We build machine control cabinets and need a single-phase control transformer for their contactors, relays and lamps.
It goes into cabinets for several countries, so one unit must suit every supply voltage we meet.

1. Quantity: 20,000 a year.
2. Rating: 1,000 VA continuously at 50 or 60 Hz, in still air at 40 °C, without a fan. The cabinet provides the cover and the fuses on both sides.
3. Inputs: 260, 400, 420, 460, 480 and 600 V. Outputs: 209, 220 and 231 V, each within 5% of its value from no load to full resistive load.
4. Heat given off at full load: at most 100 W.
5. Size on the plate: at most 170 mm wide, 140 mm deep and 160 mm high, or 215 mm high with the link in item 9. Mass: at most 12 kg, so one fitter can lift it.
6. Mounting: four M6 screws on 122 mm (width) by 106 mm (depth), reached from above.
7. Each voltage and each common has its own numbered terminal for one copper wire of 0.5 to 4 mm², tightened by screwdriver at 0.5 Nm. A 50 N pull on the wire, up to 20° upward, must not loosen the terminal. Fingers must not reach live metal there.
8. Each terminal also takes a standard 6.3 x 0.8 mm push-on receptacle.
9. Deliver it with the input and output commons linked. The link must come off by hand without disturbing any cabinet wire.
10. Exposed metal is bonded to an earth point for a 6.3 x 0.8 mm receptacle.
11. With the link off, it withstands 2.5 kV for 60 s between input and output, and from each to the core.
12. The maker is a transformer winder. Its machines turn a former and cannot thread wire through a closed core. Leads are soldered by hand, so each joint must be open to fingers and an iron.

## Design

**Turns, steel and a full window**

The lowest input sets the worst current. With about 80 W of losses I draw 1,080 W, so 4.15 A at 260 V, 2.7 A at 400 V and 1.8 A at 600 V. The output gives 4.78 A at 209 V.

A ring core would be lighter, but the winding machines cannot thread one. I take a core that opens: E and I laminations to the EI 150 standard, with a 50 mm centre leg and windows of 25 x 75 mm. The windows of two E sheets stamped face to face yield two I sheets, so the outline wastes almost no sheet. The stack is 66.6 mm deep, about 32 cm² of net steel. At 1 V a turn and 50 Hz that gives 1/(4.44 x 50 x 0.0032) = 1.4 T, which M400-50A sheet carries comfortably. A 50 mm stack would save steel but need a third more turns, about 28 mm of coil where I have 22 mm.

One volt a turn makes the primary 600 turns, tapped at 260, 400, 420, 460 and 480. The secondary has 240 turns, tapped at 217 and 229, which puts the unloaded output about 4% high to cover the drop under load.

One wire size for the whole primary would be simplest. In 1.25 mm wire, 600 turns at 52 a layer need 12 layers, and the complete coil is then 24.3 mm deep. It does not fit. Only the first 260 turns ever carry 4.15 A, so I wind three sections: 260 turns of 1.25 mm, 220 of 1.0 mm and 120 of 0.85 mm. They fill 5, 4 and 2 whole layers. The secondary is 5 layers of 1.32 mm wire. Sections, barrier, secondary and outer tape add up to 6.8 + 4.4 + 1.9 + 0.4 + 7.2 + 0.4 = 21.1 mm, against 22.1 mm from tube to flange edge. A trial winding must show that 1 mm is enough for the wire's bulge on the flat sides. No wire carries more than 3.5 A/mm².

Between the windings lies 0.4 mm of polyester film from flange to flange. Tape margins fill the space beyond the winding ends. The path round the film's edge is about 9 mm, falling to a little under 8 mm where the top margin is cut for an output lead. At the outer primary's leads it is only about 3 mm, as they rise beside the film and the secondary ends 1.6 mm below its edge. Before release the input leads need solid tubing instead of glass braid. Folded film 0.25 mm thick stands between the coil and each outer leg.

**Closing the core**

Interleaving the sheets would give the lowest idle current, but the stack has 133 layers, and at 20,000 units that is millions of sheets placed by hand. I interlock the E and I stacks in the die, press them together and weld the seam across the two end faces only, about 25 mm from the coil. The price is a butt joint: any gap raises idle current and hum.

The foot is 2.5 mm galvanised strip, stamped into a shallow hat and welded under the core. Its screws stand 61 mm from the centre and the coil's flange ends at 49.2 mm, so a driver passes straight down.

**Eleven poles beside the yoke**

Six inputs, three outputs and two commons make eleven terminals. A terminal stands 36 mm tall. On top of the yoke it would reach 168 mm, over the limit. I put a rail along each side of the bobbin's top flange instead: four outputs in front, seven inputs behind, at 7.5 mm pitch. The terminals then end 142.5 mm above the plate. The bobbin is moulded in glass-filled nylon, with its lead slots open to the flange's edge so that leads can be laid in.

A single moulded block for each row would need fewer pieces, but its walls would close off the solder joints. So the metal goes on first. One 0.8 mm brass strip forms the clamp contact, the 6.3 mm tab and a 3 mm solder eye. The bare bars go onto the rail one at a time, and each is soldered while its side is open. A nylon base then slides on from the front and a hood snaps down from above. Facing side seams of neighbouring housings are 4 mm apart in height, which lengthens the path between poles.

The clamp is a folded steel cage drawn up by an M3 screw that stands on the bar. The clamping force closes within metal, so the housing does not carry it. The wire's way in is 3.2 mm high, enough for 4 mm². Backed right out, the screw spins free under the hood's lip and stays captive.

The hoods, bases and markers come from multi-cavity moulds, since each is needed 220,000 times a year. The markers are then printed with their numbers. The bars are stamped and tinned. The cages are stamped from 22MnB5 strip, folded, tapped, hardened, tempered to about 380 HV, zinc plated and baked to drive out hydrogen, and the screws are cold headed. The bought parts are the link's insulated receptacles and its 1.5 mm² flexible wire.

**Building it**

1. Weld the foot to the E stack and the earth tab to the I stack.
2. Wind the coil, sleeve and form its leads, and stick on the two film shields.
3. Lower the coil over the centre leg, press on the I stack and weld.
4. Impregnate with varnish and bake, with the earth tab and tinned lead ends masked.
5. Set and solder the bars one by one.
6. Fit base with cage, then screw, hood and marker on each pole.
7. Test, stick on the labels, and push on the link last.

**Against the brief**

The model does not yet have the changes called for in this text: it still has the thinner tongue root, the shallower rail cell, the flat cage floor and glass braid on the input leads.

- Quantity: met in the choice of processes; each piece suits 20,000 units a year.
- Continuous rating at 40 °C: to be tested. I estimate a rise of 75 to 80 K, for insulation good to 130 °C. The coil is nearly as deep as its window, so little air passes it there. 60 Hz only lowers the flux.
- Voltages: met. Unloaded, the worst output is 229/220 = 104.1%. On the 260 and 209 V taps the hot resistances are about 1.34 and 1.32 ohm, so copper loses 1.34 x 4.15² + 1.32 x 4.78² = 53 W. That is a 5.3% drop, and 217 V falls to 205.5 V, or 98%.
- Heat: met by calculation, 53 W in copper and about 25 W in steel, 78 W in all against 100 W.
- Size: met. It measures 150.8 mm wide over the earth tab, 126 mm deep and 142.6 mm high, or about 192 mm over the link, within 170 x 140 x 160 mm and 215 mm.
- Mass: met, 10.3 kg against 12 kg.
- Mounting: met, with four 7 x 13 mm slots on 122 x 106 mm.
- Wire size: met, with a 3.2 mm opening at every pole for a 4 mm² strand of about 2.6 mm, and a cage that closes to 0.1 mm for 0.5 mm².
- Numbering: met. Every pole has its own marker, printed with its number: 31 to 34 on the outputs, 1 to 7 on the inputs.
- Tightening at 0.5 Nm: not yet shown, and to be tested at full torque. The screw pulls about 1,200 N. The cage's two walls see 1,200/10 = 120 MPa, but its 1 mm floor bends much harder: 1,200 x 4.6/8 over 0.83 mm³ is roughly 800 MPa if the wire bears on the centre line alone and the walls hold the floor's ends rigid. That is far above the yield of plain DC01 strip, and thicker strip would not fit the housing. So the cage is of 22MnB5, hardened after folding, which yields only above 1,000 MPa. But the walls give, which brings the floor to 1,150 MPa or more, so it still needs a stiffening rib.
- Wire pull: missed by calculation. The 50 N splits into 47 N forward and 17 N up. Lifting presses the hood's barb further under the rail. The forward part bends the hood's tongue. If it all bears on the rail's lower edge, 10.5 mm down, the root sees 47 x 10.5/7.05 = 70 MPa, which is above the yield of damp nylon. Before release the tongue needs a thicker root and the rail a deeper cell, to be worked out together with the barb's snap; this may move the terminals outward.
- Finger safety: met at the terminals. The wire opening is 4.8 x 9.7 mm and the gap under the housings about 7 mm high, both too small for a 12 mm finger. The coil itself is open and relies on the cabinet.
- Push-on receptacles: met on all eleven poles, for sleeves up to 4.5 x 8.9 mm. The link occupies the two commons' tabs until it is pulled off.
- Link: met. It pulls off upward by hand and touches no screw clamp. While it is on, the output is tied to the supply, and nothing but the fitter's care ensures that it comes off where isolation is needed. So a yellow film tag at each end, threaded on the wire and stuck on the receptacle's sleeve, reads LINK ON: OUTPUT NOT ISOLATED.
- Earth: met, with two 6.3 x 0.8 mm blades. Welds join tab, core and foot.
- 2.5 kV: to be tested on every unit before the link goes on, once the input leads have their tubing.
- Maker's limits: met. The coil is wound on its own former, and each eye is soldered before its housing goes on.

design.py (build123d, millimetres) builds the pieces and their assembly, and ends with product, the parts list, where each made piece names the folder of its shop programs. Its other words: bodies: what moves as one, the first standing still; joins: how the copies of a body hold; joints: a tree, each at 0 in the pose drawn; holds_by: the pair that keeps a setting, or hand, or load; flexible: thin and springy; stops: copies that meet at the end of a range; followers: pushed along until they touch; order: each copy with the way it comes from, and how far; show: about six seconds of the product at work; stands: false if it is held, hung or bolted down; mounted: what a wall, door or bench holds; comes_out: pulls right out; part_of: the larger machine; in_place: wound, tied or threaded where it sits; yearly: how many are made in a year; spec: the ratings, loads, sizes and flows of such a product; tools: tool points with their payload; harnesses: wires and cables with their ends, holds and runs, cut to length.

FILE: design.py
"""Single-phase control transformer, 1 kVA: 260 to 600 V in, 209 to 231 V out."""
from math import cos, pi, radians, sin, tan

from build123d import *


DRAFT = 0.5
SLOPE = tan(radians(DRAFT))

# Foot: a hat section, for four M6 screws
FOOT_W, FOOT_D, FOOT_T, FOOT_RISE = 150, 126, 2.5, 5
SEAT_W, SEAT_D, FLANGE_D, FOOT_CORNER = 141, 67, 19.5, 1.25
STEP_ANGLE, STEP_R = 50, 3
STEP_FLAT = (FOOT_RISE - (2 * STEP_R + FOOT_T) * (1 - cos(radians(STEP_ANGLE)))) / sin(radians(STEP_ANGLE))
FIX_X, FIX_Y, FIX_W, FIX_L = 122, 106, 7, 13

# Core: EI 150 (DIN 41302), tongue 50, windows 25 x 75, in the stack that standard bobbins take
LEG, STACK, LAMINATION, CORE_HOLE = 25, 66.6, 0.5, 7.8
CORE_W, E_H, WINDOW_H = 6 * LEG, 4 * LEG, 3 * LEG
BEAD_W, BEAD_H, BEAD_TOE, CORE_CHAMFER = 6, 0.6, 0.7, 2.5
CORE_Z = FOOT_T + FOOT_RISE
SEAM_Z = CORE_Z + E_H
TOP_Z = SEAM_Z + LEG
COIL_Z = SEAM_Z - WINDOW_H / 2

# Bobbin: EI 150, with a terminal rail on each side of the top flange
BOBBIN_W, BOBBIN_D, BOBBIN_H, BOBBIN_R, CHEEK = 98.4, 126, 74, 14, 2
BORE_PLAY, TUBE_W, TUBE_D, TUBE_R = 0.35, 54.2, STACK + 4, 2.5
PITCH, CELLS, LEAD_SLOTS, LEAD_SLOT_W, FINGER_R = 7.5, 12, 8, 3, 2
WALL_W, WALL_Y, WALL_TOP, WALL_R = 97, STACK / 2 + 0.5, 59, 3
RAIL_Y, RAIL_TOP, RAIL_H, RAIL_T, CELL_W = STACK / 2 + 7, 56.5, 10.5, 2, 6.1
RIB_T, RIB_Y, RIB_H, RIB_END, RIB_R = 1.5, RAIL_Y - 1.5, 1.6, 54.5, 4
COIL_H = BOBBIN_H - 2 * CHEEK

# Windings: (turns, layers, wire, most amps at 1 kVA)
TURN_VOLTS = 1  # 1.4 T at 50 Hz
WINDINGS = {
    "Inner primary": (260, 5, 1.25, 4.15),  # 0 to 260 V
    "Middle primary": (220, 4, 1, 2.7),  # on to 400, 420, 460 and 480 V
    "Outer primary": (120, 2, 0.85, 1.8),  # on to 600 V
    "Secondary": (240, 5, 1.32, 4.78),  # 217, 229 and 240 turns give 209, 220 and 231 V under load
}
ENAMEL_T, LAYER_FILM, BARRIER_T = 0.07, 0.04, 0.4  # enamel on the diameter; film over each layer; four wraps of film
BAND_T, BAND_H, TURN_RISE = 0.4, 12, 0.1  # tape over the lead-outs
ROOMS = {name: (layers * (wire + ENAMEL_T + LAYER_FILM), turns / layers * (wire + ENAMEL_T))
         for name, (turns, layers, wire, _) in WINDINGS.items()}
PRIMARIES = list(WINDINGS)[:-1]
COIL = {**{name: ROOMS[name] for name in PRIMARIES}, "Barrier": (BARRIER_T, COIL_H), "Secondary": ROOMS["Secondary"], "Band": (BAND_T, BAND_H)}
SHIELD_X, SHIELD_D, SHIELD_FLAP, FILM, FOLD_R = 49.65, 87, 4, 0.25, 0.3
NOTCH_Y, NOTCH_W, NOTCH_DEPTH = (WALL_Y + TUBE_D / 2) / 2, 3.2, 1

# Terminal: the origin is on the screw's axis, level with the rail's top; the wire comes from -y
POLE_Y, FIRST_POLE, INPUTS, OUTPUTS = RAIL_Y + 11, -3.5 * PITCH, 7, 4
POLE_W, ROOM_W, SLOT_W, PLAY = 7.4, 5.9, 3, 0.1
BACK, FACE, TOP, SHOULDER, SKIRT, BROW = 15, -10, 16, 13, -12.5, 7
SPLIT_REAR, SPLIT_FRONT, HEEL = 5, -7.2, (-4, -13.5)
SPLIT_Z = {-1: -3, 1: -7}  # too thin for a lap, one wall runs on past the cage: 9 of creepage from cage to cage
BOSS_W, BOSS_FRONT, DRIVER_HOLE, PIP_D, PIP_H = 6.2, -3.4, 3.8, 1.8, 0.25
SHAFT_Y, SHAFT_W, SHAFT_D = 9.4, 4.5, 8.9
ENTRY_W, ENTRY_H, ENTRY_Z = 4.8, 9.7, -2
MARKER_W, MARKER_T, MARKER_ANGLE = 6.5, 0.8, 52
RAIL_FACE = POLE_Y - RAIL_Y
NOSE_Z = SHOULDER - (BOSS_FRONT - SPLIT_FRONT) * tan(radians(MARKER_ANGLE))
TONGUE_W, TONGUE_L, TONGUE_ROOT, TONGUE_TIP, HOOK, HOOK_Z = 5.8, 13, 2.7, 1.8, 0.9, -RAIL_H - 0.15
KEY_Y, KEY_H, LIP_Z = 9.4, 3, 4
SOCKET_W, SOCKET_Y, PRONG_T, PRONG_Z, CATCH, CATCH_Z = 4, (-6.25, -3.85), 0.6, 4, 0.45, 5.5
OPENING, THROAT_W, THROAT_Y, LEDGE, BASE_WALL, STOP_Y = 3.2, 3.4, -5.5, 0.8, 1, 4  # for 4 mm2 wire
CAGE_W, CAGE_D, CAGE_T, CAGE_R, CAGE_ROOF, PLY_GAP = 5.6, 5, 1, 0.5, 1.1, 0.2
THREAD, THREAD_PITCH, SCREW_L, HEAD_D, HEAD_H, HEAD_R, DRIVE_W, DRIVE_H = 3, 0.5, 7, 4.8, 2.2, 0.3, 0.7, 1
TAB_W, TAB_T, TAB_L, TAB_HOLE, TAB_LEAD = 6.3, 0.8, 8, 1.65, 0.9  # flat tab 6.3 x 0.8, DIN 46244; no coined bevel
TAB_X, TAB_Z, BAR_R, BAR_W, KNEE, RELIEF = -1.3, 3.5, 0.8, 3.2, (5.15, 8), 0.85
TAIL_Y, TAIL_W, BAR_HEEL, EYE, EYE_W, EYE_D, PUNCH_R = 10.8, 2, 11.8, (-0.3, -9.8), 5.4, 3, 0.4
CAGE_FLOOR = -OPENING - PLAY - CAGE_T
CAGE_TOP = CAGE_ROOF + 2 * CAGE_T + PLY_GAP
GUARD_W, GUARD_Y, GUARD_Z = CAGE_W - 2 * (CAGE_T + CAGE_R), -CAGE_D / 2 - CAGE_R - CAGE_T, -2 * (OPENING + PLAY)
CHAMBER_Y = CAGE_D / 2 + 1.5 * PLAY
HEAD_Z = TAB_T + SCREW_L
BACK_OUT = CAGE_TOP - TAB_T + 3 * PLAY  # the screw leaves its thread and spins free before its head meets the hood's lip

# Leads: the windings' own wire in glass-braid sleeves, 2.6 across at most
# A tap is a loop, out and back, whose legs stand one behind the other; the primary's sections meet in the eyes of 2 and 6
LEADS = {  # in the order of the poles; terminal: (net, [(winding, the lead's distance from its inside, free length), ...])
    31: ("OUT 0V", [("Secondary", 1.4, 13)]),
    32: ("OUT 209V", [("Secondary", 2.9, 13), ("Secondary", 5.7, 13)]),
    33: ("OUT 220V", [("Secondary", 2.9, 13), ("Secondary", 5.7, 13)]),
    34: ("OUT 231V", [("Secondary", 5.7, 13)]),
    1: ("IN 0V", [("Inner primary", 2.1, 19)]),
    2: ("IN 260V", [("Inner primary", 5.4, 16), ("Middle primary", 1.3, 20)]),
    3: ("IN 400V", [("Middle primary", 1.3, 19), ("Middle primary", 3.7, 19)]),
    4: ("IN 420V", [("Middle primary", 1.3, 19), ("Middle primary", 3.7, 19)]),
    5: ("IN 460V", [("Middle primary", 1.3, 19), ("Middle primary", 3.7, 19)]),
    6: ("IN 480V", [("Middle primary", 3.1, 18), ("Outer primary", 0.9, 20)]),
    7: ("IN 600V", [("Outer primary", 0.8, 19)]),
}
CRANK_Z, CRANK_SHARE = (-18, -14.5), 0.75  # a lead's two bends, from the rail's top, and how far they take it toward the eye
PAIR_PITCH, PAIR_DROP, LEAD_GAP_L = 2, 1.6, 3.6  # two leads in one eye, the second cranked lower; a lead's gap in the margin

# Jumper, earth tab, labels
CLIP_W, CLIP_D, CLIP_T, CLIP_L, CLIP_GRIP, BARREL_D = 3.4, 7.5, 0.4, 19, 0.2, 3.2
SLEEVE_L, SLEEVE_T, SLEEVE_STEP, SLEEVE_W, SLEEVE_BORE = 23.7, 0.45, 13, 5.4, 3.6
JUMPER_D, JUMPER_L = 3.2, 143
JUMPER_ARCH = [[-22, -35, 175], [21, -2, 185], [30, 24, 172]]  # it stands free over the core, clear of both screws' driver holes
COLLAR_D, COLLAR_L = JUMPER_D + 2 * CLIP_T, 3.5  # the receptacle's grip on the insulation
TAG_L, TAG_END, TAG_HOLE = 30, 3.2, 4.4  # the link's warning tags point away from the neighbouring poles
EARTH_Y, EARTH_W, EARTH_LAP, EARTH_NECK, EARTH_PITCH, EARTH_LEAN, EARTH_R = 22.5, 17, 10, 2, 8.5, 20, 1
LABEL, STICKER, STICKER_AT, LABEL_T, LABEL_R = (75, 39), (9.5, 16), (61.5, -20), 0.15, 1.5


def at(place, *point):
    return list((place * Pos(*point)).position)


def drafted(width, depth):
    """Corners of a plan that narrows both ways from a parting at y = 0."""
    side = [(width / 2 - depth / 2 * SLOPE, -depth / 2), (width / 2, 0), (width / 2 - depth / 2 * SLOPE, depth / 2)]
    return side + [(-x, -y) for x, y in side]


def pocket(width, y0, y1, floor, depth, x=0):
    """A drafted hollow that opens upward from its floor, or downward if depth is negative."""
    with BuildPart() as hollow:
        with BuildSketch(Plane.XY.offset(floor)), Locations((x, (y0 + y1) / 2)):
            Rectangle(width, abs(y1 - y0))
        extrude(amount=abs(depth), dir=(0, 0, depth), taper=-DRAFT)
    return hollow.part


def slab(width, *corners, sides=(-1, 1)):
    """A side view (y, z) made into a slab, drafted to each side from x = 0."""
    with BuildPart() as body:
        with BuildSketch(Plane.YZ) as view:
            Polygon(*corners, align=None)
        for side in sides:
            extrude(view.sketch, amount=width / 2, dir=(side, 0, 0), taper=DRAFT)
    return body.part


def blade(y, z):
    """Corners of a flat tab that stands on (y, z), from +y round to -y."""
    side = [(TAB_W / 2, 0), (TAB_W / 2, TAB_L - TAB_LEAD), (TAB_W / 2 - TAB_LEAD, TAB_L)]
    return [(y + a, z + b) for a, b in side] + [(y - a, z + b) for a, b in side[::-1]]


def make_foot():
    knee = SEAT_D / 2 + (STEP_R + FOOT_T / 2) * tan(radians(STEP_ANGLE / 2))
    ankle = knee + FOOT_RISE / tan(radians(STEP_ANGLE))
    low, high = FOOT_T / 2, FOOT_T / 2 + FOOT_RISE
    with BuildPart() as foot:
        with BuildSketch(Plane.YZ):
            with BuildLine():
                FilletPolyline((-FOOT_D / 2, low), (-ankle, low), (-knee, high), (knee, high), (ankle, low),
                               (FOOT_D / 2, low), radius=STEP_R + FOOT_T / 2)
            trace(line_width=FOOT_T)
        extrude(amount=FOOT_W / 2, both=True)
        with BuildSketch() as plan:
            Rectangle(SEAT_W, FOOT_D)
            with GridLocations(0, FOOT_D - FLANGE_D, 1, 2):
                Rectangle(FOOT_W, FLANGE_D)
            fillet(plan.vertices().filter_by(lambda v: abs(v.X) > SEAT_W / 2 + 1), FOOT_CORNER)
            with GridLocations(FIX_X, FIX_Y, 2, 2):
                SlotOverall(FIX_L, FIX_W, rotation=90, mode=Mode.SUBTRACT)
        extrude(amount=CORE_Z, mode=Mode.INTERSECT)
    return foot.part


def make_e_stack():
    with BuildPart() as stack:
        with BuildSketch(Plane.XZ) as sheet:
            with Locations((0, -E_H / 2)):
                Rectangle(CORE_W, E_H)
            chamfer(sheet.vertices().group_by(Axis.Y)[0], CORE_CHAMFER)
            with GridLocations(CORE_W, 0, 2, 1):
                Ellipse(BEAD_H, BEAD_W / 2 + BEAD_TOE, mode=Mode.SUBTRACT)
            with GridLocations(CORE_W - 2 * BEAD_H, 0, 2, 1):
                Ellipse(BEAD_H, BEAD_W / 2)  # the weld bead, fused without filler within the sheets' outline
            split(bisect_by=Plane.XZ)
            with Locations((0, -WINDOW_H / 2)), GridLocations(3 * LEG, 0, 2, 1):
                Rectangle(LEG, WINDOW_H, mode=Mode.SUBTRACT)
            with Locations((0, LEG / 2 - E_H)), GridLocations(CORE_W - LEG, 0, 2, 1):
                Circle(CORE_HOLE / 2, mode=Mode.SUBTRACT)
        extrude(amount=STACK / 2, both=True)  # the sheets are drawn as one block
    return stack.part


def make_i_stack():
    with BuildPart() as stack:
        with BuildSketch(Plane.XZ):
            with Locations((0, LEG / 2)):
                Rectangle(CORE_W, LEG)
                with GridLocations(CORE_W - LEG, 0, 2, 1):
                    Circle(CORE_HOLE / 2, mode=Mode.SUBTRACT)
            with GridLocations(CORE_W, 0, 2, 1):
                Ellipse(BEAD_H, BEAD_W / 2 + BEAD_TOE, mode=Mode.SUBTRACT)
            with GridLocations(CORE_W - 2 * BEAD_H, 0, 2, 1):
                Ellipse(BEAD_H, BEAD_W / 2)  # the weld bead, fused without filler within the sheets' outline
            split(bisect_by=Plane.ZX)
        extrude(amount=STACK / 2, both=True)
    return stack.part


def bobbin_hollows():
    """Those that open upward (half the bore, the yoke's room, the rail's cells), and those that open downward."""
    width, depth = 2 * LEG + BORE_PLAY, STACK + BORE_PLAY
    cells = [pocket(CELL_W, side * TUBE_D / 2, side * (RAIL_Y - RAIL_T), RAIL_TOP - RAIL_H, LEG, (i - (CELLS - 1) / 2) * PITCH)
             for i in range(CELLS) for side in (-1, 1)]
    yoke = pocket(CORE_W, -WALL_Y, WALL_Y, BOBBIN_H / 2, 2 * LEG)
    return [pocket(width, -depth / 2, depth / 2, 0, BOBBIN_H), yoke, *cells], [pocket(width, -depth / 2, depth / 2, 0, -BOBBIN_H)]


def make_bobbin():
    top, wall, edge = BOBBIN_H / 2, TUBE_D / 2, BOBBIN_D / 2
    with BuildPart() as rail:
        # ribs, which run out on the flange
        with BuildSketch(Plane.XZ.offset(wall)), Locations((0, top - 1)), GridLocations(PITCH, 0, CELLS + 1, 1):
            Rectangle(RIB_T, RAIL_TOP - RAIL_H - top + 2, align=(Align.CENTER, Align.MIN))
        extrude(amount=RIB_END - wall, taper=DRAFT)
        with BuildSketch(Plane.YZ) as rib:
            Polygon((0, top - 1), (0, RAIL_TOP), (-RIB_Y, RAIL_TOP), (-RIB_Y, top + RIB_H), (-RIB_END, top), (-RIB_END, top - 1), align=None)
            fillet(rib.vertices().sort_by_distance((-RIB_Y, top + RIB_H, 0))[0], RIB_R)
        extrude(amount=BOBBIN_W / 2, both=True, mode=Mode.INTERSECT)
        # the bar that carries the terminals, and the wall that screens them from the core
        with BuildSketch(Plane.XZ.offset(wall)), Locations((0, RAIL_TOP - RAIL_H / 2)):
            Rectangle(CELLS * PITCH + RIB_T + 2 * PLAY, RAIL_H)
        extrude(amount=RAIL_Y - wall, taper=DRAFT)
        with BuildSketch(Plane.XZ.offset(wall)) as guard:
            with Locations((0, top - 1)):
                Rectangle(WALL_W, WALL_TOP - top + 1, align=(Align.CENTER, Align.MIN))
            fillet(guard.vertices().group_by(Axis.Y)[-1], WALL_R)
        extrude(amount=STACK / 2 - wall)
    with BuildPart() as bobbin:
        # flanges, the top one slotted down to the tube for the leads
        for z, slots in ((-top, 0), (top - CHEEK, LEAD_SLOTS)):
            with BuildSketch(Plane.XY.offset(z)) as plan:
                Polygon(*drafted(BOBBIN_W, BOBBIN_D))
                fillet(plan.vertices().filter_by(lambda v: abs(v.Y) > 1), BOBBIN_R)
                if slots:
                    with PolarLocations(0, 2), Locations((0, -wall)), GridLocations(PITCH, 0, slots, 1):
                        Trapezoid(LEAD_SLOT_W + 2 * edge * SLOPE, edge, 90 - DRAFT, align=(Align.CENTER, Align.MAX), mode=Mode.SUBTRACT)
                    fillet(plan.vertices().filter_by(lambda v: abs(v.Y) > edge - 1 and abs(v.X) < slots * PITCH / 2), FINGER_R)
            extrude(amount=CHEEK)
        # they thin toward their edges
        with BuildSketch(Plane.YZ):
            Polygon((-edge, -top), (edge, -top), (edge, top - (edge - WALL_Y) * SLOPE), (WALL_Y, top), (-WALL_Y, top),
                    (-edge, top - (edge - WALL_Y) * SLOPE), align=None)
            Polygon(*[(y, z * (COIL_H / 2 + abs(y) * SLOPE)) for z in (-1, 1) for y in (z * edge, 0, -z * edge)], mode=Mode.SUBTRACT)
        extrude(amount=CORE_W / 2, both=True, mode=Mode.INTERSECT)
        with BuildSketch() as tube:
            Polygon(*drafted(TUBE_W, TUBE_D))
            fillet(tube.vertices().filter_by(lambda v: abs(v.Y) > 1), TUBE_R)
        extrude(amount=top - 1, both=True)
        with PolarLocations(0, 2):
            add(rail.part)
        add(sum(bobbin_hollows(), []), mode=Mode.SUBTRACT)
    return bobbin.part


def build_under(name):
    """How far a winding's inside stands off the tube."""
    names = list(COIL)
    return sum(COIL[n][0] for n in names[:names.index(name)])


def make_winding(name, height=None):
    """The room that its layers fill; the taps cross them outside the core's windows, where their swell is left off"""
    under = build_under(name)
    with BuildPart() as winding:
        with BuildSketch():
            for off, mode in ((under + COIL[name][0], Mode.ADD), (under, Mode.SUBTRACT)):
                RectangleRounded(TUBE_W + 2 * off, TUBE_D + 2 * off, TUBE_R + off, mode=mode)
        extrude(amount=(height or COIL[name][1]) / 2, both=True)
    return winding.part


def lead_y(winding, off):
    """Where a lead leaves its winding, as its pole sees it."""
    return POLE_Y - TUBE_D / 2 - build_under(winding) - off


def make_lower_margin(names):
    """Tape between the windings' ends and a flange: it covers them, and gives 9 of creepage round the barrier"""
    with BuildPart() as margin:
        for name in names:
            width = (COIL_H - COIL[name][1]) / 2
            with Locations((0, 0, (COIL_H - width) / 2)):
                add(make_winding(name, width))
    return margin.part


def make_margin(names):
    """The same at the top flange, with a gap under each slot where leads pass"""
    with BuildPart() as margin:
        add(make_lower_margin(names))
        with BuildSketch():
            for pole, (_, leads) in zip(POLES, LEADS.values()):
                for winding, off, _ in leads:
                    if winding in names:
                        with Locations(tuple(at(pole, 0, lead_y(winding, off), 0)[:2])):
                            Rectangle(LEAD_SLOT_W, LEAD_GAP_L)
        extrude(amount=COIL_H, mode=Mode.SUBTRACT)
    return margin.part


def make_secondary():
    under, (build, height) = build_under("Secondary"), COIL["Secondary"]
    inner = TUBE_W / 2 + under
    outer, low, high, turn = inner + build, -height / 2, height / 2, WINDINGS["Secondary"][2] + ENAMEL_T
    bare = int((COIL_H / 2 - BAND_H - low) / turn) + 1
    band = low + bare * turn
    with BuildSketch() as eye:
        RectangleRounded(2 * inner, TUBE_D + 2 * under, TUBE_R + under)
    with BuildPart() as winding:
        with BuildSketch(Plane.XZ):
            with BuildLine():
                for i in range(bare):  # the outer layer, below the band
                    ThreePointArc((outer - TURN_RISE, low + i * turn), (outer, low + (i + 0.5) * turn), (outer - TURN_RISE, low + (i + 1) * turn))
                Polyline((outer - TURN_RISE, band), (outer, band), (outer, high), (inner, high), (inner, low), (outer - TURN_RISE, low))
            make_face()
        sweep(path=eye.wire())
    return winding.part


def make_shield():
    """Film between the coil and an outer leg, its flaps stuck on both flanges; its free edges bow but are drawn flat"""
    half = (BOBBIN_H + FILM) / 2
    with BuildPart() as shield:
        with BuildSketch(Plane.XZ):
            with BuildLine():
                FilletPolyline((-SHIELD_FLAP, -half), (-FILM / 2, -half), (-FILM / 2, half), (-SHIELD_FLAP, half), radius=FOLD_R + FILM / 2)
            trace(line_width=FILM)
        extrude(amount=SHIELD_D / 2, both=True)
        with Locations((0, 0, BOBBIN_H / 2 - NOTCH_DEPTH)), GridLocations(0, 2 * NOTCH_Y, 1, 2):  # notches for the rail's wall
            Box(3 * SHIELD_FLAP, NOTCH_W, SHIELD_FLAP, align=(Align.CENTER, Align.CENTER, Align.MIN), mode=Mode.SUBTRACT)
    return shield.part


def hood_hollows():
    """Those that open upward (tab shaft, marker socket, driver hole), and those that open downward."""
    lip, ceiling, deep = HEAD_Z + HEAD_H + BACK_OUT, TAB_T + PLAY, TOP - SKIRT
    shaft, heel = SHAFT_Y - SHAFT_D / 2, SHAFT_Y + TAB_W / 2 + 2 * PLAY
    slit = (-SLOT_W / 2, TAB_X + TAB_T + BAR_R)
    with BuildPart() as driver:
        with BuildSketch(Plane.XY.offset(lip)):
            Circle(DRIVER_HOLE / 2)
        extrude(amount=TOP, taper=-DRAFT)
    with BuildPart() as head:
        with BuildSketch(Plane.XY.offset(lip)):
            Circle(HEAD_D / 2 + 2 * PLAY)
        extrude(amount=-lip, taper=-DRAFT)
    up = [pocket(SHAFT_W, shaft, shaft + SHAFT_D, TAB_Z - PLAY, deep), pocket(SOCKET_W, *SOCKET_Y, CATCH_Z, deep), driver.part]
    rooms = ((ROOM_W, SPLIT_FRONT - 1, KNEE[1] + 2 * PLAY, ceiling),  # the bar's leg
             (ROOM_W, SPLIT_FRONT - 1, 0, LIP_Z),  # the base's funnel
             (ROOM_W, -CHAMBER_Y, CHAMBER_Y, HEAD_Z - 2 * PLAY),  # the cage
             (SLOT_W, 0, RAIL_FACE, ceiling),  # the solder tail
             (SOCKET_W, SPLIT_FRONT - 1, SOCKET_Y[1], CATCH_Z))  # the marker's barb
    down = [pocket(width - 2 * (z - ceiling) * SLOPE, y0, y1, z, -deep) for width, y0, y1, z in rooms]
    return up, [*down, pocket(ROOM_W / 2, KEY_Y, RAIL_FACE, ceiling, -deep, ROOM_W / 4),  # the base's key
                pocket(slit[1] - slit[0] - PLAY, shaft, heel - PLAY / 2, TAB_Z - PLAY, -deep, sum(slit) / 2), head.part]


def make_hood():
    """Upper half of a pole's housing: its skirt lies on the rail's face, and its tongue runs through the rail's cell."""
    rail, tongue = RAIL_FACE - PLAY, RAIL_FACE + RAIL_T + PLAY
    with BuildPart() as hood:
        for side, seam in SPLIT_Z.items():
            add(slab(POLE_W, (BACK, 0), (BACK, TOP), (SPLIT_REAR - 1, TOP), (SPLIT_REAR - 1, SHOULDER), (BOSS_FRONT, SHOULDER),
                     (SPLIT_FRONT, NOSE_Z), (SPLIT_FRONT, seam), (SPLIT_REAR, seam), (SPLIT_REAR, SKIRT), (rail - 0.5, SKIRT),
                     (rail, SKIRT + 1), (rail, 0), sides=[side]))
        add(slab(BOSS_W, (SPLIT_REAR, SHOULDER - 1), (SPLIT_REAR, TOP), (BOSS_FRONT, TOP), (BOSS_FRONT, SHOULDER - 1)))
        # the tapered tongue snaps its barb under the rail from behind: lifting a wire presses it further in
        add(slab(TONGUE_W, (tongue, TAB_Z), (tongue, HOOK_Z), (tongue - HOOK, HOOK_Z), (tongue - HOOK, HOOK_Z - 0.6),
                 (tongue + PLAY, -TONGUE_L), (tongue + TONGUE_TIP - 0.5, -TONGUE_L), (tongue + TONGUE_TIP, HOOK_Z),
                 (tongue + TONGUE_ROOT, 0), (tongue + TONGUE_ROOT, TAB_Z - 1), (BACK - PLAY, TAB_Z)))
        with Locations(Location((0, BACK, TOP / 2), (-90, 0, 0))):
            Cone(PIP_D / 2 + PIP_H, PIP_D / 2 - PIP_H, 2 * PIP_H)  # pip
        add(sum(hood_hollows(), []), mode=Mode.SUBTRACT)
    return hood.part


def base_hollows():
    """The cage's well, its guard's slot and the bar's seat, which open upward; the solder eye's room, downward; the wire funnel."""
    width, seat, rear = POLE_W - 2 * BASE_WALL, BAR_W + 4 * PLAY, SPLIT_REAR + 1
    with BuildPart() as funnel:
        # the throat's upper corners are filled, as ledges for the bar's tip
        for y, w, h, z, corner in ((FACE, ENTRY_W, ENTRY_H, ENTRY_Z, PLAY), (THROAT_Y, THROAT_W + PLAY, OPENING + PLAY, -OPENING / 2, LEDGE),
                                   (GUARD_Y, THROAT_W, OPENING, -OPENING / 2, LEDGE)):
            with BuildSketch(Plane.XZ.offset(-y)) as section:
                with Locations((0, z)):
                    Rectangle(w, h)
                chamfer(section.vertices().group_by(Axis.Y)[-1], corner)
        loft(ruled=True)
    up = [pocket(ROOM_W, -CHAMBER_Y, CHAMBER_Y, CAGE_FLOOR, 2 * TOP), pocket(seat, THROAT_Y, 0, -PLAY, 2 * TOP),
          pocket(seat - 2 * PLAY, GUARD_Y - 2 * PLAY, -CAGE_D / 2, CAGE_FLOOR - BASE_WALL, 2 * TOP)]
    down = [pocket(width, FACE + BASE_WALL, rear, SPLIT_Z[1] - PLAY - BASE_WALL, SKIRT),
            pocket(width - BASE_WALL, THROAT_Y - BASE_WALL, rear, CAGE_FLOOR - BASE_WALL, -TOP, PLAY - BASE_WALL / 2)]
    return up, down, [funnel.part]


def on_flange(y):
    """A point of the top flange's drafted face, as a pole sees it."""
    return y, BOBBIN_H / 2 - RAIL_TOP - (POLE_Y - y - WALL_Y) * SLOPE


def make_base():
    """Lower half of a pole's housing: it slides on from the front with the cage, covers the solder eye and stands on the flange."""
    front, rear, low = SPLIT_FRONT - PLAY, SPLIT_REAR - PLAY, SPLIT_Z[1] - BASE_WALL
    key, top = KEY_Y + PLAY, -2 * PLAY
    with BuildPart() as base:
        for side, seam in SPLIT_Z.items():
            add(slab(POLE_W, on_flange(FACE), on_flange(HEEL[0]), (rear, HEEL[1]), (rear, seam - PLAY), (front, seam - PLAY),
                     (front, BROW), (FACE + 1, BROW), (FACE, BROW - 1), sides=[side]))
        # between the hood's walls: the funnel's roof, and the back wall that stops the wire and carries the current bar
        add(slab(ROOM_W - 2 * PLAY, (front - 1, low), (STOP_Y, low), (STOP_Y, 0), (0, 0), (0, 1), (-CHAMBER_Y, 1), (front - 1, 3.2)))
        # an arm with a key at its end, in front of which a rib of the hood comes down
        add(slab(SLOT_W - 2 * PLAY, (STOP_Y - 1, top), (TAIL_Y, top), (TAIL_Y, -KEY_H), (STOP_Y - 1, -KEY_H), sides=[1]))
        add(slab(ROOM_W - 6 * PLAY, (key, top - 1), (key + 0.5, top), (TAIL_Y, top), (TAIL_Y, -KEY_H), (key, -KEY_H), sides=[1]))
        add(sum(base_hollows(), []), mode=Mode.SUBTRACT)
    return base.part


def make_marker():
    dy, dz = -MARKER_T * sin(radians(MARKER_ANGLE)), MARKER_T * cos(radians(MARKER_ANGLE))
    front, rear, width, catch = SOCKET_Y[0] + PLAY / 2, SOCKET_Y[1] - PLAY / 2, SOCKET_W - 4 * PLAY, CATCH_Z - PLAY
    on_slope = lambda y: (y, SHOULDER + dz + (y - BOSS_FRONT) * tan(radians(MARKER_ANGLE)))
    with BuildPart() as marker:
        add(slab(MARKER_W, (BOSS_FRONT, SHOULDER), (BOSS_FRONT + dy, SHOULDER + dz), (SPLIT_FRONT + dy, NOSE_Z + dz), (SPLIT_FRONT, NOSE_Z)))
        # the rear prong enters first and leads the barb of the front one in
        add(slab(width, (rear - PRONG_T, PRONG_Z), (rear - 2 * PLAY, PRONG_Z), (rear, PRONG_Z + 0.5), on_slope(rear), on_slope(rear - PRONG_T)))
        add(slab(width, (front, catch), (front - CATCH, catch), (front - CATCH, catch - 0.3), (front + 2 * PLAY, PRONG_Z),
                 (front + PRONG_T, PRONG_Z), on_slope(front + PRONG_T), on_slope(front)))
    return marker.part


def bar_outlines():
    """The upright plate (y, z), with tab and solder eye, and the level contact leg (x, y)."""
    knee_x, knee_z, side = TAB_X + TAB_T + BAR_R, TAB_T + BAR_R, ROOM_W / 2 - 1.5 * PLAY
    edge, tail, neck, tip = SHAFT_Y + TAB_W / 2, KNEE[1] + RELIEF, KNEE[0] - RELIEF, THROAT_Y + 2 * PLAY
    upper = [(EYE_W / 2, TAIL_W / 2), (EYE_W / 2, EYE_W / 2), (-EYE_W / 2, EYE_W / 2)]
    eye = [(EYE[0] + y, EYE[1] + side * z) for side in (1, -1) for y, z in upper[::side]]
    # the tail brings the eye forward, clear of all plastic; the heel bears on the rail when a receptacle is pushed on
    plate = [(KNEE[1], knee_z), (tail, knee_z), (tail, eye[0][1]), *eye, (TAIL_Y, eye[-1][1]), (TAIL_Y, 0), (BAR_HEEL, 0),
             (edge, edge - BAR_HEEL), *blade(SHAFT_Y, TAB_Z)[1:], (KNEE[0], TAB_Z), (KNEE[0], knee_z)]
    leg = [(knee_x, KNEE[0]), (knee_x, neck), (-BAR_W / 2, neck), (-BAR_W / 2, tip),
           (BAR_W / 2, tip), (BAR_W / 2, CHAMBER_Y), (side, CHAMBER_Y), (side, KNEE[1]), (knee_x, KNEE[1])]
    return plate, leg


def sharp(y, z):
    """The plate's corners that keep no radius: at the bend, and where the heel meets the rail."""
    return abs(z - TAB_T - BAR_R) < 0.01 or abs(z) < 0.01


BAR_HOLES = [((SHAFT_Y, TAB_Z + TAB_L / 2), TAB_HOLE), (EYE, EYE_D)]


def make_bar():
    """One strip joins the screw clamp, the push-on tab and the winding's solder eye"""
    plate, leg = bar_outlines()
    with BuildPart() as bar:
        with BuildSketch(Plane.YZ.offset(TAB_X)) as upright:
            Polygon(*plate, align=None)
            fillet(upright.vertices().filter_by(lambda v: not sharp(v.X, v.Y)), PUNCH_R)
            for at, d in BAR_HOLES:
                with Locations(at):
                    Circle(d / 2, mode=Mode.SUBTRACT)
        extrude(amount=TAB_T)
        with BuildSketch(Plane.XY.offset(TAB_T + BAR_R)), Locations((TAB_X, KNEE[0])):
            Rectangle(TAB_T, KNEE[1] - KNEE[0], align=Align.MIN)
        revolve(axis=Axis((TAB_X + TAB_T + BAR_R, 0, TAB_T + BAR_R), (0, -1, 0)), revolution_arc=90)
        with BuildSketch() as level:
            Polygon(*leg, align=None)
            fillet(level.vertices().filter_by(lambda v: abs(v.X - TAB_X - TAB_T - BAR_R) > 0.01), PUNCH_R)
        extrude(amount=TAB_T, dir=(0, 0, 1))
    return bar.part


def cage_path():
    """Corners (x, z) of the strip's middle, from the roof's inner ply round the sole to its outer ply."""
    wall, sole, inner, outer = (CAGE_W - CAGE_T) / 2, CAGE_FLOOR + CAGE_T / 2, CAGE_ROOF + CAGE_T / 2, CAGE_TOP - CAGE_T / 2
    return [(wall - CAGE_T / 2 - 1.5 * PLAY, inner), (-wall, inner), (-wall, sole), (wall, sole), (wall, outer), (-CAGE_W / 2, outer)]


def make_cage():
    """Folded strip. The screw locks the roof's two plies, stands on the bar and draws the sole up against the wire"""
    sole, guard, radius = CAGE_FLOOR + CAGE_T / 2, GUARD_Y + CAGE_T / 2, CAGE_R + CAGE_T / 2
    with BuildPart() as cage:
        with BuildSketch(Plane.XZ):
            with BuildLine():
                FilletPolyline(*cage_path(), radius=radius)
            trace(line_width=CAGE_T)
        extrude(amount=CAGE_D / 2, both=True)
        with BuildSketch(Plane.YZ):  # the guard shuts the throat under the rising sole
            with BuildLine():
                FilletPolyline((0, sole), (guard, sole), (guard, GUARD_Z), radius=radius)
            trace(line_width=CAGE_T)
        extrude(amount=GUARD_W / 2, both=True)
        with BuildSketch():
            Circle(THREAD / 2)  # M3
        extrude(amount=CAGE_TOP, mode=Mode.SUBTRACT)
    return cage.part


def make_screw():
    with BuildPart() as screw:
        Cylinder(HEAD_D / 2, HEAD_H, align=(Align.CENTER, Align.CENTER, Align.MIN))
        fillet(screw.edges().filter_by(GeomType.CIRCLE), HEAD_R)
        Cylinder(THREAD / 2, SCREW_L, align=(Align.CENTER, Align.CENTER, Align.MAX))
        with Locations((0, 0, HEAD_H)):
            Box(HEAD_D + 1, DRIVE_W, 2 * DRIVE_H, mode=Mode.SUBTRACT)
    return screw.part


def make_receptacle():
    """Push-on receptacle 6.3 x 0.8, DIN 46245: its curled edges spring onto the tab; they are drawn square"""
    with BuildPart() as clip:
        with BuildSketch() as curls:
            RectangleRounded(CLIP_W, CLIP_D, CLIP_T)
            Rectangle(CLIP_W - 2 * CLIP_T, CLIP_D - 2 * CLIP_T, mode=Mode.SUBTRACT)
            with Locations((TAB_X + TAB_T - CLIP_GRIP, 0)):
                Rectangle(CLIP_W / 2 - TAB_X - TAB_T + CLIP_GRIP, 3 + 2 * CLIP_T, align=(Align.MIN, Align.CENTER))
                Rectangle(CLIP_W, 3, align=(Align.MIN, Align.CENTER), mode=Mode.SUBTRACT)
        extrude(amount=TAB_L)
        with Locations((-CLIP_W / 2, 0, TAB_L)):
            Box(CLIP_T, BARREL_D, CLIP_L - TAB_L, align=(Align.MIN, Align.CENTER, Align.MIN))
        with Locations((0, 0, CLIP_L)):
            Cylinder(BARREL_D / 2, TAB_L, align=(Align.CENTER, Align.CENTER, Align.MAX))  # crimped on the strands
            Cylinder(COLLAR_D / 2, COLLAR_L, align=(Align.CENTER, Align.CENTER, Align.MAX))  # and on the insulation
    return clip.part


def make_sleeve():
    with BuildPart() as sleeve:
        with BuildSketch():
            RectangleRounded(CLIP_W + 2 * SLEEVE_T, CLIP_D + 2 * SLEEVE_T, SLEEVE_T)
        extrude(amount=SLEEVE_STEP)
        with BuildSketch(Plane.XY.offset(SLEEVE_STEP)):
            RectangleRounded(SLEEVE_W, CLIP_D + 2 * SLEEVE_T, 1)
        extrude(amount=SLEEVE_L - SLEEVE_STEP)
        with BuildSketch():
            RectangleRounded(CLIP_W, CLIP_D, CLIP_T)
        extrude(amount=CLIP_L, mode=Mode.SUBTRACT)
        with Locations((0, 0, CLIP_L)):
            Cylinder(COLLAR_D / 2, COLLAR_L, align=(Align.CENTER, Align.CENTER, Align.MAX), mode=Mode.SUBTRACT)
        Hole(SLEEVE_BORE / 2)
    return sleeve.part


def make_tag():
    """Printed film, threaded on the link's wire and stuck on the end of a receptacle's sleeve"""
    with BuildPart() as tag:
        with BuildSketch():
            with Locations((TAG_END - TAG_L / 2, 0)):
                Rectangle(TAG_L, CLIP_D + 2 * SLEEVE_T)
            Circle(TAG_HOLE / 2, mode=Mode.SUBTRACT)
        extrude(amount=FILM)
    return tag.part


def make_earth_tab():
    """Two flat tabs 6.3 x 0.8, DIN 46244, on a plate that laps the core's end."""
    hinge = Axis((-EARTH_R, 0, EARTH_NECK), (0, -1, 0))
    with BuildPart() as tab:
        with BuildSketch(Plane.YZ) as plate:
            with Locations((0, -EARTH_LAP)):
                Rectangle(EARTH_W, EARTH_LAP + EARTH_NECK - 1, align=(Align.CENTER, Align.MIN))
            fillet(plate.vertices(), PUNCH_R)
            with GridLocations(EARTH_PITCH, 0, 2, 1):
                Rectangle(TAB_W, 2 * EARTH_NECK)
        extrude(amount=TAB_T)
        with BuildSketch(Plane.XY.offset(EARTH_NECK)), GridLocations(0, EARTH_PITCH, 1, 2):
            Rectangle(TAB_T, TAB_W, align=(Align.MIN, Align.CENTER))
        revolve(axis=hinge, revolution_arc=EARTH_LEAN)
        leaning = Plane(Pos(hinge.position) * Rot(0, -EARTH_LEAN, 0) * Pos(EARTH_R, 0, 0) * Plane.YZ.location)
        with BuildSketch(leaning), GridLocations(EARTH_PITCH, 0, 2, 1):
            Polygon(*blade(0, 0), align=None)
            with Locations((0, TAB_L / 2)):
                Circle(TAB_HOLE / 2, mode=Mode.SUBTRACT)
        extrude(amount=TAB_T)
    return tab.part


def make_label(size):
    with BuildPart() as label:
        with BuildSketch():
            RectangleRounded(*size, LABEL_R)
        extrude(amount=LABEL_T)
    return label.part

# Poles: the outputs in front, then the inputs behind; each row begins with its common
POLE_Z = COIL_Z + RAIL_TOP
POLES = [Pos(FIRST_POLE + i * PITCH, -POLE_Y, POLE_Z) for i in range(OUTPUTS)]
POLES += [Pos(FIRST_POLE + i * PITCH, POLE_Y, POLE_Z) * Rot(0, 0, 180) for i in reversed(range(INPUTS))]
COMMONS = (0, OUTPUTS)
PLUGS = [POLES[i] * Pos(0, SHAFT_Y, TAB_Z) for i in COMMONS]

if __name__ == "__main__":
    coil = Pos(0, 0, COIL_Z)
    hood, base, marker, bar, cage, screw = make_hood(), make_base(), make_marker(), make_bar(), make_cage(), make_screw()
    shield, receptacle, sleeve, tag = make_shield(), make_receptacle(), make_sleeve(), make_tag()
    assembly = Compound(children=[
        make_foot(),  # Foot-1
        Pos(0, 0, SEAM_Z) * make_e_stack(),  # E stack-1
        Pos(0, 0, SEAM_Z) * make_i_stack(),  # I stack-1
        Pos(CORE_W / 2, EARTH_Y, TOP_Z) * make_earth_tab(),  # Earth tab-1
        coil * make_bobbin(),  # Bobbin-1
        coil * make_winding("Inner primary"),  # Inner primary-1
        coil * make_winding("Middle primary"),  # Middle primary-1
        coil * make_winding("Outer primary"),  # Outer primary-1
        coil * make_winding("Barrier"),  # Barrier-1
        coil * make_secondary(),  # Secondary-1
        coil * Pos(0, 0, (COIL_H - BAND_H) / 2) * make_winding("Band"),  # Band-1
        coil * make_margin(PRIMARIES),  # Primary margin-1
        coil * make_margin(["Secondary"]),  # Secondary margin-1
        coil * Rot(180, 0, 0) * make_lower_margin(PRIMARIES),  # Lower primary margin-1
        coil * Rot(180, 0, 0) * make_lower_margin(["Secondary"]),  # Lower secondary margin-1
        *[coil * Rot(0, 0, turn) * Pos(SHIELD_X, 0, 0) * shield for turn in (0, 180)],  # Window shield
        *[pole * hood for pole in POLES],  # Terminal hood
        *[pole * base for pole in POLES],  # Terminal base
        *[pole * marker for pole in POLES],  # Marker
        *[pole * bar for pole in POLES],  # Current bar
        *[pole * cage for pole in POLES],  # Clamp cage
        *[pole * Pos(0, 0, HEAD_Z) * screw for pole in POLES],  # Clamp screw
        *[plug * receptacle for plug in PLUGS],  # Receptacle
        *[plug * sleeve for plug in PLUGS],  # Receptacle sleeve
        *[plug * Pos(0, 0, SLEEVE_L) * tag for plug in PLUGS],  # Link tag
        Pos(0, 0, TOP_Z) * make_label(LABEL),  # Rating label-1
        Pos(*STICKER_AT, TOP_Z) * make_label(STICKER),  # Test sticker-1
    ])


def made(name, material, finish, **more):
    return {name: {"folder": name.lower().replace(" ", "_"), "material": material, "finish": finish, **more}}


def lead_harness(name, windings):
    """Each lead rises through margin and flange, passes under the hood's skirt, and is soldered in its pole's eye.

    Its root, taped down under the turns, and its hook through the eye are not drawn"""
    ends, runs, wires = {}, [], []
    for n, pole, (terminal, (net, leads)) in zip(NUMBERS, POLES, LEADS.items()):
        for leg, (winding, off, length) in enumerate(leads):
            if winding not in windings:
                continue
            wire, amps = WINDINGS[winding][2:]
            x, y, eye_y = TAB_X + TAB_T + wire / 2, lead_y(winding, off), EYE[0] + ((len(leads) - 1) / 2 - leg) * PAIR_PITCH
            low, high = (z - leg * PAIR_DROP for z in CRANK_Z)
            root, *crank, tip = (at(pole, *point) for point in (
                (0, y, COIL[winding][1] / 2 - RAIL_TOP), (0, y, low), (x, y + CRANK_SHARE * (eye_y - y), high), (x, eye_y, EYE[1])))
            start, eye, bar = f"W{terminal}{'ab'[leg]}", f"X{terminal}{'ab'[leg]}", f"Current bar-{n}"
            ends[start] = {"on": f"{winding}-1", "by": "lead", "at": root, "out": UP}
            ends[eye] = {"on": bar, "by": "solder", "at": tip, "out": list((Vector(crank[1]) - Vector(tip)).normalized()), "after": bar}
            runs.append({"via": [start, length, *crank, eye], "cover": "brown sleeve", "dressed": True})
            wires.append([net, f"{start}.1", f"{eye}.1", f"{pi * wire ** 2 / 4:.2f} mm2 enamelled brown", amps])
    return {"name": name, "after": f"{windings[-1]}-1", "ends": ends, "runs": runs, "wires": wires}


def thread(male, z0, z1):
    return [{"male": male, "d": THREAD, "pitch": THREAD_PITCH, "from": [0, 0, z0], "to": [0, 0, z1]}]


NUMBERS = range(1, len(POLES) + 1)
UP, DOWN = [0, 0, 1], [0, 0, -1]
TURNS, RUN_OUT, PULL = OPENING / THREAD_PITCH * 360, (CAGE_TOP - TAB_T) / THREAD_PITCH * 360, 18
LAYERS = [f"{name}-1" for name in COIL]
MARGINS = [f"{side} margin-1" for side in ("Primary", "Lower primary", "Secondary", "Lower secondary")]
ENAMEL = "#e4702e plastic"
PLUG = "insulated push-on receptacle 6.3 x 0.8 for 1.5 to 2.5 mm2, DIN 46245"


def terminal(n):
    """A pole is built round its soldered bar; the hood snaps on the rail and shuts the rest in."""
    return [{"group": f"base {n}", "steps": [{"put": [f"Terminal base-{n}"]}, {"put": [f"Clamp cage-{n}"], "from": UP, "travel": 15}]},
            {"put": [f"@base {n}"], "from": [0, -1 if n <= OUTPUTS else 1, 0], "travel": 25},
            *[{"put": [f"{piece}-{n}"], "from": UP, "travel": 30} for piece in ("Clamp screw", "Terminal hood", "Marker")]]


product = {
    "name": "Single-phase control transformer, 1 kVA",
    "yearly": 20000,
    "pieces": {
        **made("Foot", "galvanised steel DX51D", "#b9b96e steel"),
        **made("E stack", "electrical steel M400-50A", "#b3ad72 steel"),
        **made("I stack", "electrical steel M400-50A", "#b5aa7c steel"),
        **made("Earth tab", "galvanised steel DX51D", "#b09c50 steel"),
        **made("Bobbin", "PA6-GF30 V0", "#ecd062 plastic"),
        **made("Inner primary", "copper winding", ENAMEL),
        **made("Middle primary", "copper winding", ENAMEL),
        **made("Outer primary", "copper winding", ENAMEL),
        **made("Secondary", "copper winding", ENAMEL),
        **made("Barrier", "insulation winding", "#e8c458 plastic"),
        **made("Band", "insulation winding", "#e8c458 plastic"),
        **made("Primary margin", "insulation winding", "#e8c458 plastic"),
        **made("Secondary margin", "insulation winding", "#e8c458 plastic"),
        **made("Lower primary margin", "insulation winding", "#e8c458 plastic"),
        **made("Lower secondary margin", "insulation winding", "#e8c458 plastic"),
        **made("Window shield", "polyester film", "#ecd062 plastic"),
        **made("Terminal hood", "PA6 V0", "#e6d9a4 plastic"),
        **made("Terminal base", "PA6 V0", "#e6d9a4 plastic"),
        **made("Marker", "PA6 V0", "white plastic"),  # each printed with its terminal's number in LEADS
        **made("Current bar", "brass C260", "tin"),
        **made("Clamp cage", "hardened steel 22MnB5", "zinc steel", threads=thread(False, CAGE_ROOF, CAGE_TOP)),  # hardened after folding
        **made("Clamp screw", "bolt steel 23MnB4", "zinc steel", threads=thread(True, -SCREW_L, -THREAD_PITCH)),
        "Receptacle": {"bought": PLUG, "material": "brass C260", "finish": "brass", "grams": 0.9, "flexible": True},
        "Receptacle sleeve": {"bought": PLUG, "material": "PA6", "finish": "#f6efc8 plastic", "grams": 0.4},
        **made("Link tag", "polyester film", "#fbe27a plastic"),
        **made("Rating label", "polyester film", "#fbe27a plastic"),
        **made("Test sticker", "polyester film", "#f2ee3a plastic"),
    },
    "bodies": {"frame": ["Foot-1"],
               **{f"screw {n}": [f"Clamp screw-{n}"] for n in NUMBERS},
               **{f"cage {n}": [f"Clamp cage-{n}"] for n in NUMBERS},
               **{f"plug {n}": [f"Receptacle-{n}", f"Receptacle sleeve-{n}", f"Link tag-{n}"] for n in (1, 2)}},
    "joins": [
        # TIG beads across the core's two end faces only, 25 from the coil; the faces between them just butt
        ["E stack-1", "Foot-1", "weld"], ["I stack-1", "E stack-1", "weld"],
        ["Earth tab-1", "I stack-1", "weld"],  # on its lap, before the yoke goes on
        # the glue is the impregnating varnish, baked after the yoke is welded on
        *[[outer, inner, "glue"] for inner, outer in zip(["Bobbin-1"] + LAYERS, LAYERS)],
        *[[margin, "Barrier-1", "glue"] for margin in MARGINS], ["Bobbin-1", "E stack-1", "glue"],
        ["Window shield-1", "Bobbin-1", "glue"], ["Window shield-2", "Bobbin-1", "glue"],  # self-adhesive flaps
        *[[f"Terminal hood-{n}", "Bobbin-1", "snap"] for n in NUMBERS],
        *[[f"Marker-{n}", f"Terminal hood-{n}", "snap"] for n in NUMBERS],
        *[[f"Link tag-{n}", f"Receptacle sleeve-{n}", "glue"] for n in (1, 2)],
        ["Rating label-1", "I stack-1", "glue"], ["Test sticker-1", "I stack-1", "glue"],  # self-adhesive
    ],
    "joints": [
        # the ranges are those of an empty clamp; turned back past open, the screw climbs out of the cage and spins free under the lip
        *[{"name": f"cage {n}", "type": "slide", "on": "frame", "moves": f"cage {n}", "at": at(pole, 0, 0, CAGE_TOP), "axis": UP,
           "range": [0, OPENING]} for n, pole in zip(NUMBERS, POLES)],
        *[{"name": f"screw {n}", "type": "screw", "on": f"cage {n}", "moves": f"screw {n}", "at": at(pole, 0, 0, CAGE_TOP), "axis": DOWN,
           "pitch": THREAD_PITCH, "range": [-RUN_OUT, TURNS], "comes_out": True} for n, pole in zip(NUMBERS, POLES)],
        *[{"name": f"plug {n}", "type": "slide", "on": "frame", "moves": f"plug {n}", "at": at(plug, 0, 0, 0), "axis": UP,
           "range": [0, PULL], "comes_out": True, "holds_by": [f"Receptacle-{n}", f"Current bar-{common + 1}"]}
          for n, plug, common in zip((1, 2), PLUGS, COMMONS)],
    ],
    "followers": [{"joint": f"cage {n}", "between": [f"Clamp screw-{n}", f"Current bar-{n}"], "toward": -1} for n in NUMBERS],
    "stops": [{"joint": f"cage {n}", "at": end, "between": [f"Clamp cage-{n}", f"{other}-{n}"]}
              for n in NUMBERS for end, other in ((0, "Terminal base"), (OPENING, "Current bar"))],
    "harnesses": [
        lead_harness("Primary leads", PRIMARIES),
        lead_harness("Secondary leads", ["Secondary"]),
        # it links the two commons, after the insulation test: while it is on, the output is not isolated from the supply
        {"name": "Jumper",
         "ends": {end: {"on": f"Current bar-{common + 1}", "drawn": f"Receptacle-{n}", "by": "spade 6.3", "at": at(plug, 0, 0, CLIP_L), "out": UP}
                  for end, n, plug, common in zip(("J31", "J1"), (1, 2), PLUGS, COMMONS)},
         "runs": [["J31", JUMPER_L, *JUMPER_ARCH, "J1"]],
         "wires": [["OUT 0V>IN 0V", "J31.1", "J1.1", "1.5 mm2 flex 600 V black", WINDINGS["Secondary"][3]]]},
    ],
    "order": [
        {"put": ["Foot-1"]}, {"put": ["E stack-1"], "from": UP, "travel": 20},
        {"group": "coil", "steps": [
            {"put": ["Bobbin-1"]},
            *[{"put": [layer], "in_place": "wound"} for layer in MARGINS[:2] + LAYERS[:-2] + MARGINS[2:] + LAYERS[-2:]],
            {"put": ["Window shield-1"], "from": [1, 0, 0], "travel": 20}, {"put": ["Window shield-2"], "from": [-1, 0, 0], "travel": 20}]},
        {"put": ["@coil"], "from": UP, "travel": 85},
        {"group": "yoke", "steps": [{"put": ["I stack-1"]}, {"put": ["Earth tab-1"], "from": [1, 0, 0], "travel": 10}]},
        {"put": ["@yoke"], "from": UP, "travel": 45},  # then the unit is impregnated and baked, with earth tab and tinned lead ends masked
        # a comb holds the bare bars on the rails; each is soldered before the next goes in, while its eye is open to the side
        *[{"put": [f"Current bar-{n}"], "from": UP, "travel": 30} for n in NUMBERS],
        *[step for n in NUMBERS for step in terminal(n)],
        {"put": ["Rating label-1", "Test sticker-1"], "from": UP, "travel": 20},
        *[step for n in (1, 2) for step in (
            {"group": f"tagged plug {n}", "steps": [{"put": [f"Receptacle-{n}", f"Receptacle sleeve-{n}"]},
                                                    {"put": [f"Link tag-{n}"], "from": UP, "travel": 10}]},
            {"put": [f"@tagged plug {n}"], "from": UP, "travel": 20})],
    ],
    "show": [{"move": {"plug 1": PULL, "plug 2": PULL}, "seconds": 1},
             {"move": {f"screw {n}": TURNS for n in NUMBERS}, "seconds": 2},
             {"move": {f"screw {n}": 0 for n in NUMBERS}, "seconds": 2},
             {"move": {"plug 1": 0, "plug 2": 0}, "seconds": 1}],
    "stands": False, "mounted": ["Foot-1"], "part_of": "machine control cabinet",
    # volts is the highest input, watts is 1000 VA, amps the output at 209 V, ka its own short circuit at the output
    # IP00: the cabinet gives the cover, the fuses on both sides and the earth wire to the tab
    "spec": {"volts": 600, "watts": 1000, "amps": 4.8, "hz": 50, "ka": 0.1, "watts_lost": 80, "cooling": "AN", "ip": 0, "grams": 10300,
             "size": [FOOT_W, FOOT_D, None],
             "mates": [["E stack-1", "EI core 150"], ["Bobbin-1", "EI bobbin 150"], ["Foot-1", f"M6 slots {FIX_X} x {FIX_Y}"],
                       ["Earth tab-1", "flat tab 6.3 x 0.8"], ["Current bar-2", "flat tab 6.3 x 0.8"]],
             "swap": {"pull": UP, "grip": "I stack-1", "release": "four M6 screws in the foot", "live": False, "tools": True},
             "work": [{"drive": "screw 1", "by": "hand", "out": "cage 1", "travel": OPENING, "newtons": 400}],
             "loads": [{"joint": "screw 1", "newton_metres": 0.5},
                       {"on": "Terminal hood-2", "newtons": 50, "way": [0, -0.94, 0.34], "at": at(POLES[1], 0, SPLIT_FRONT, 0)}]},
}
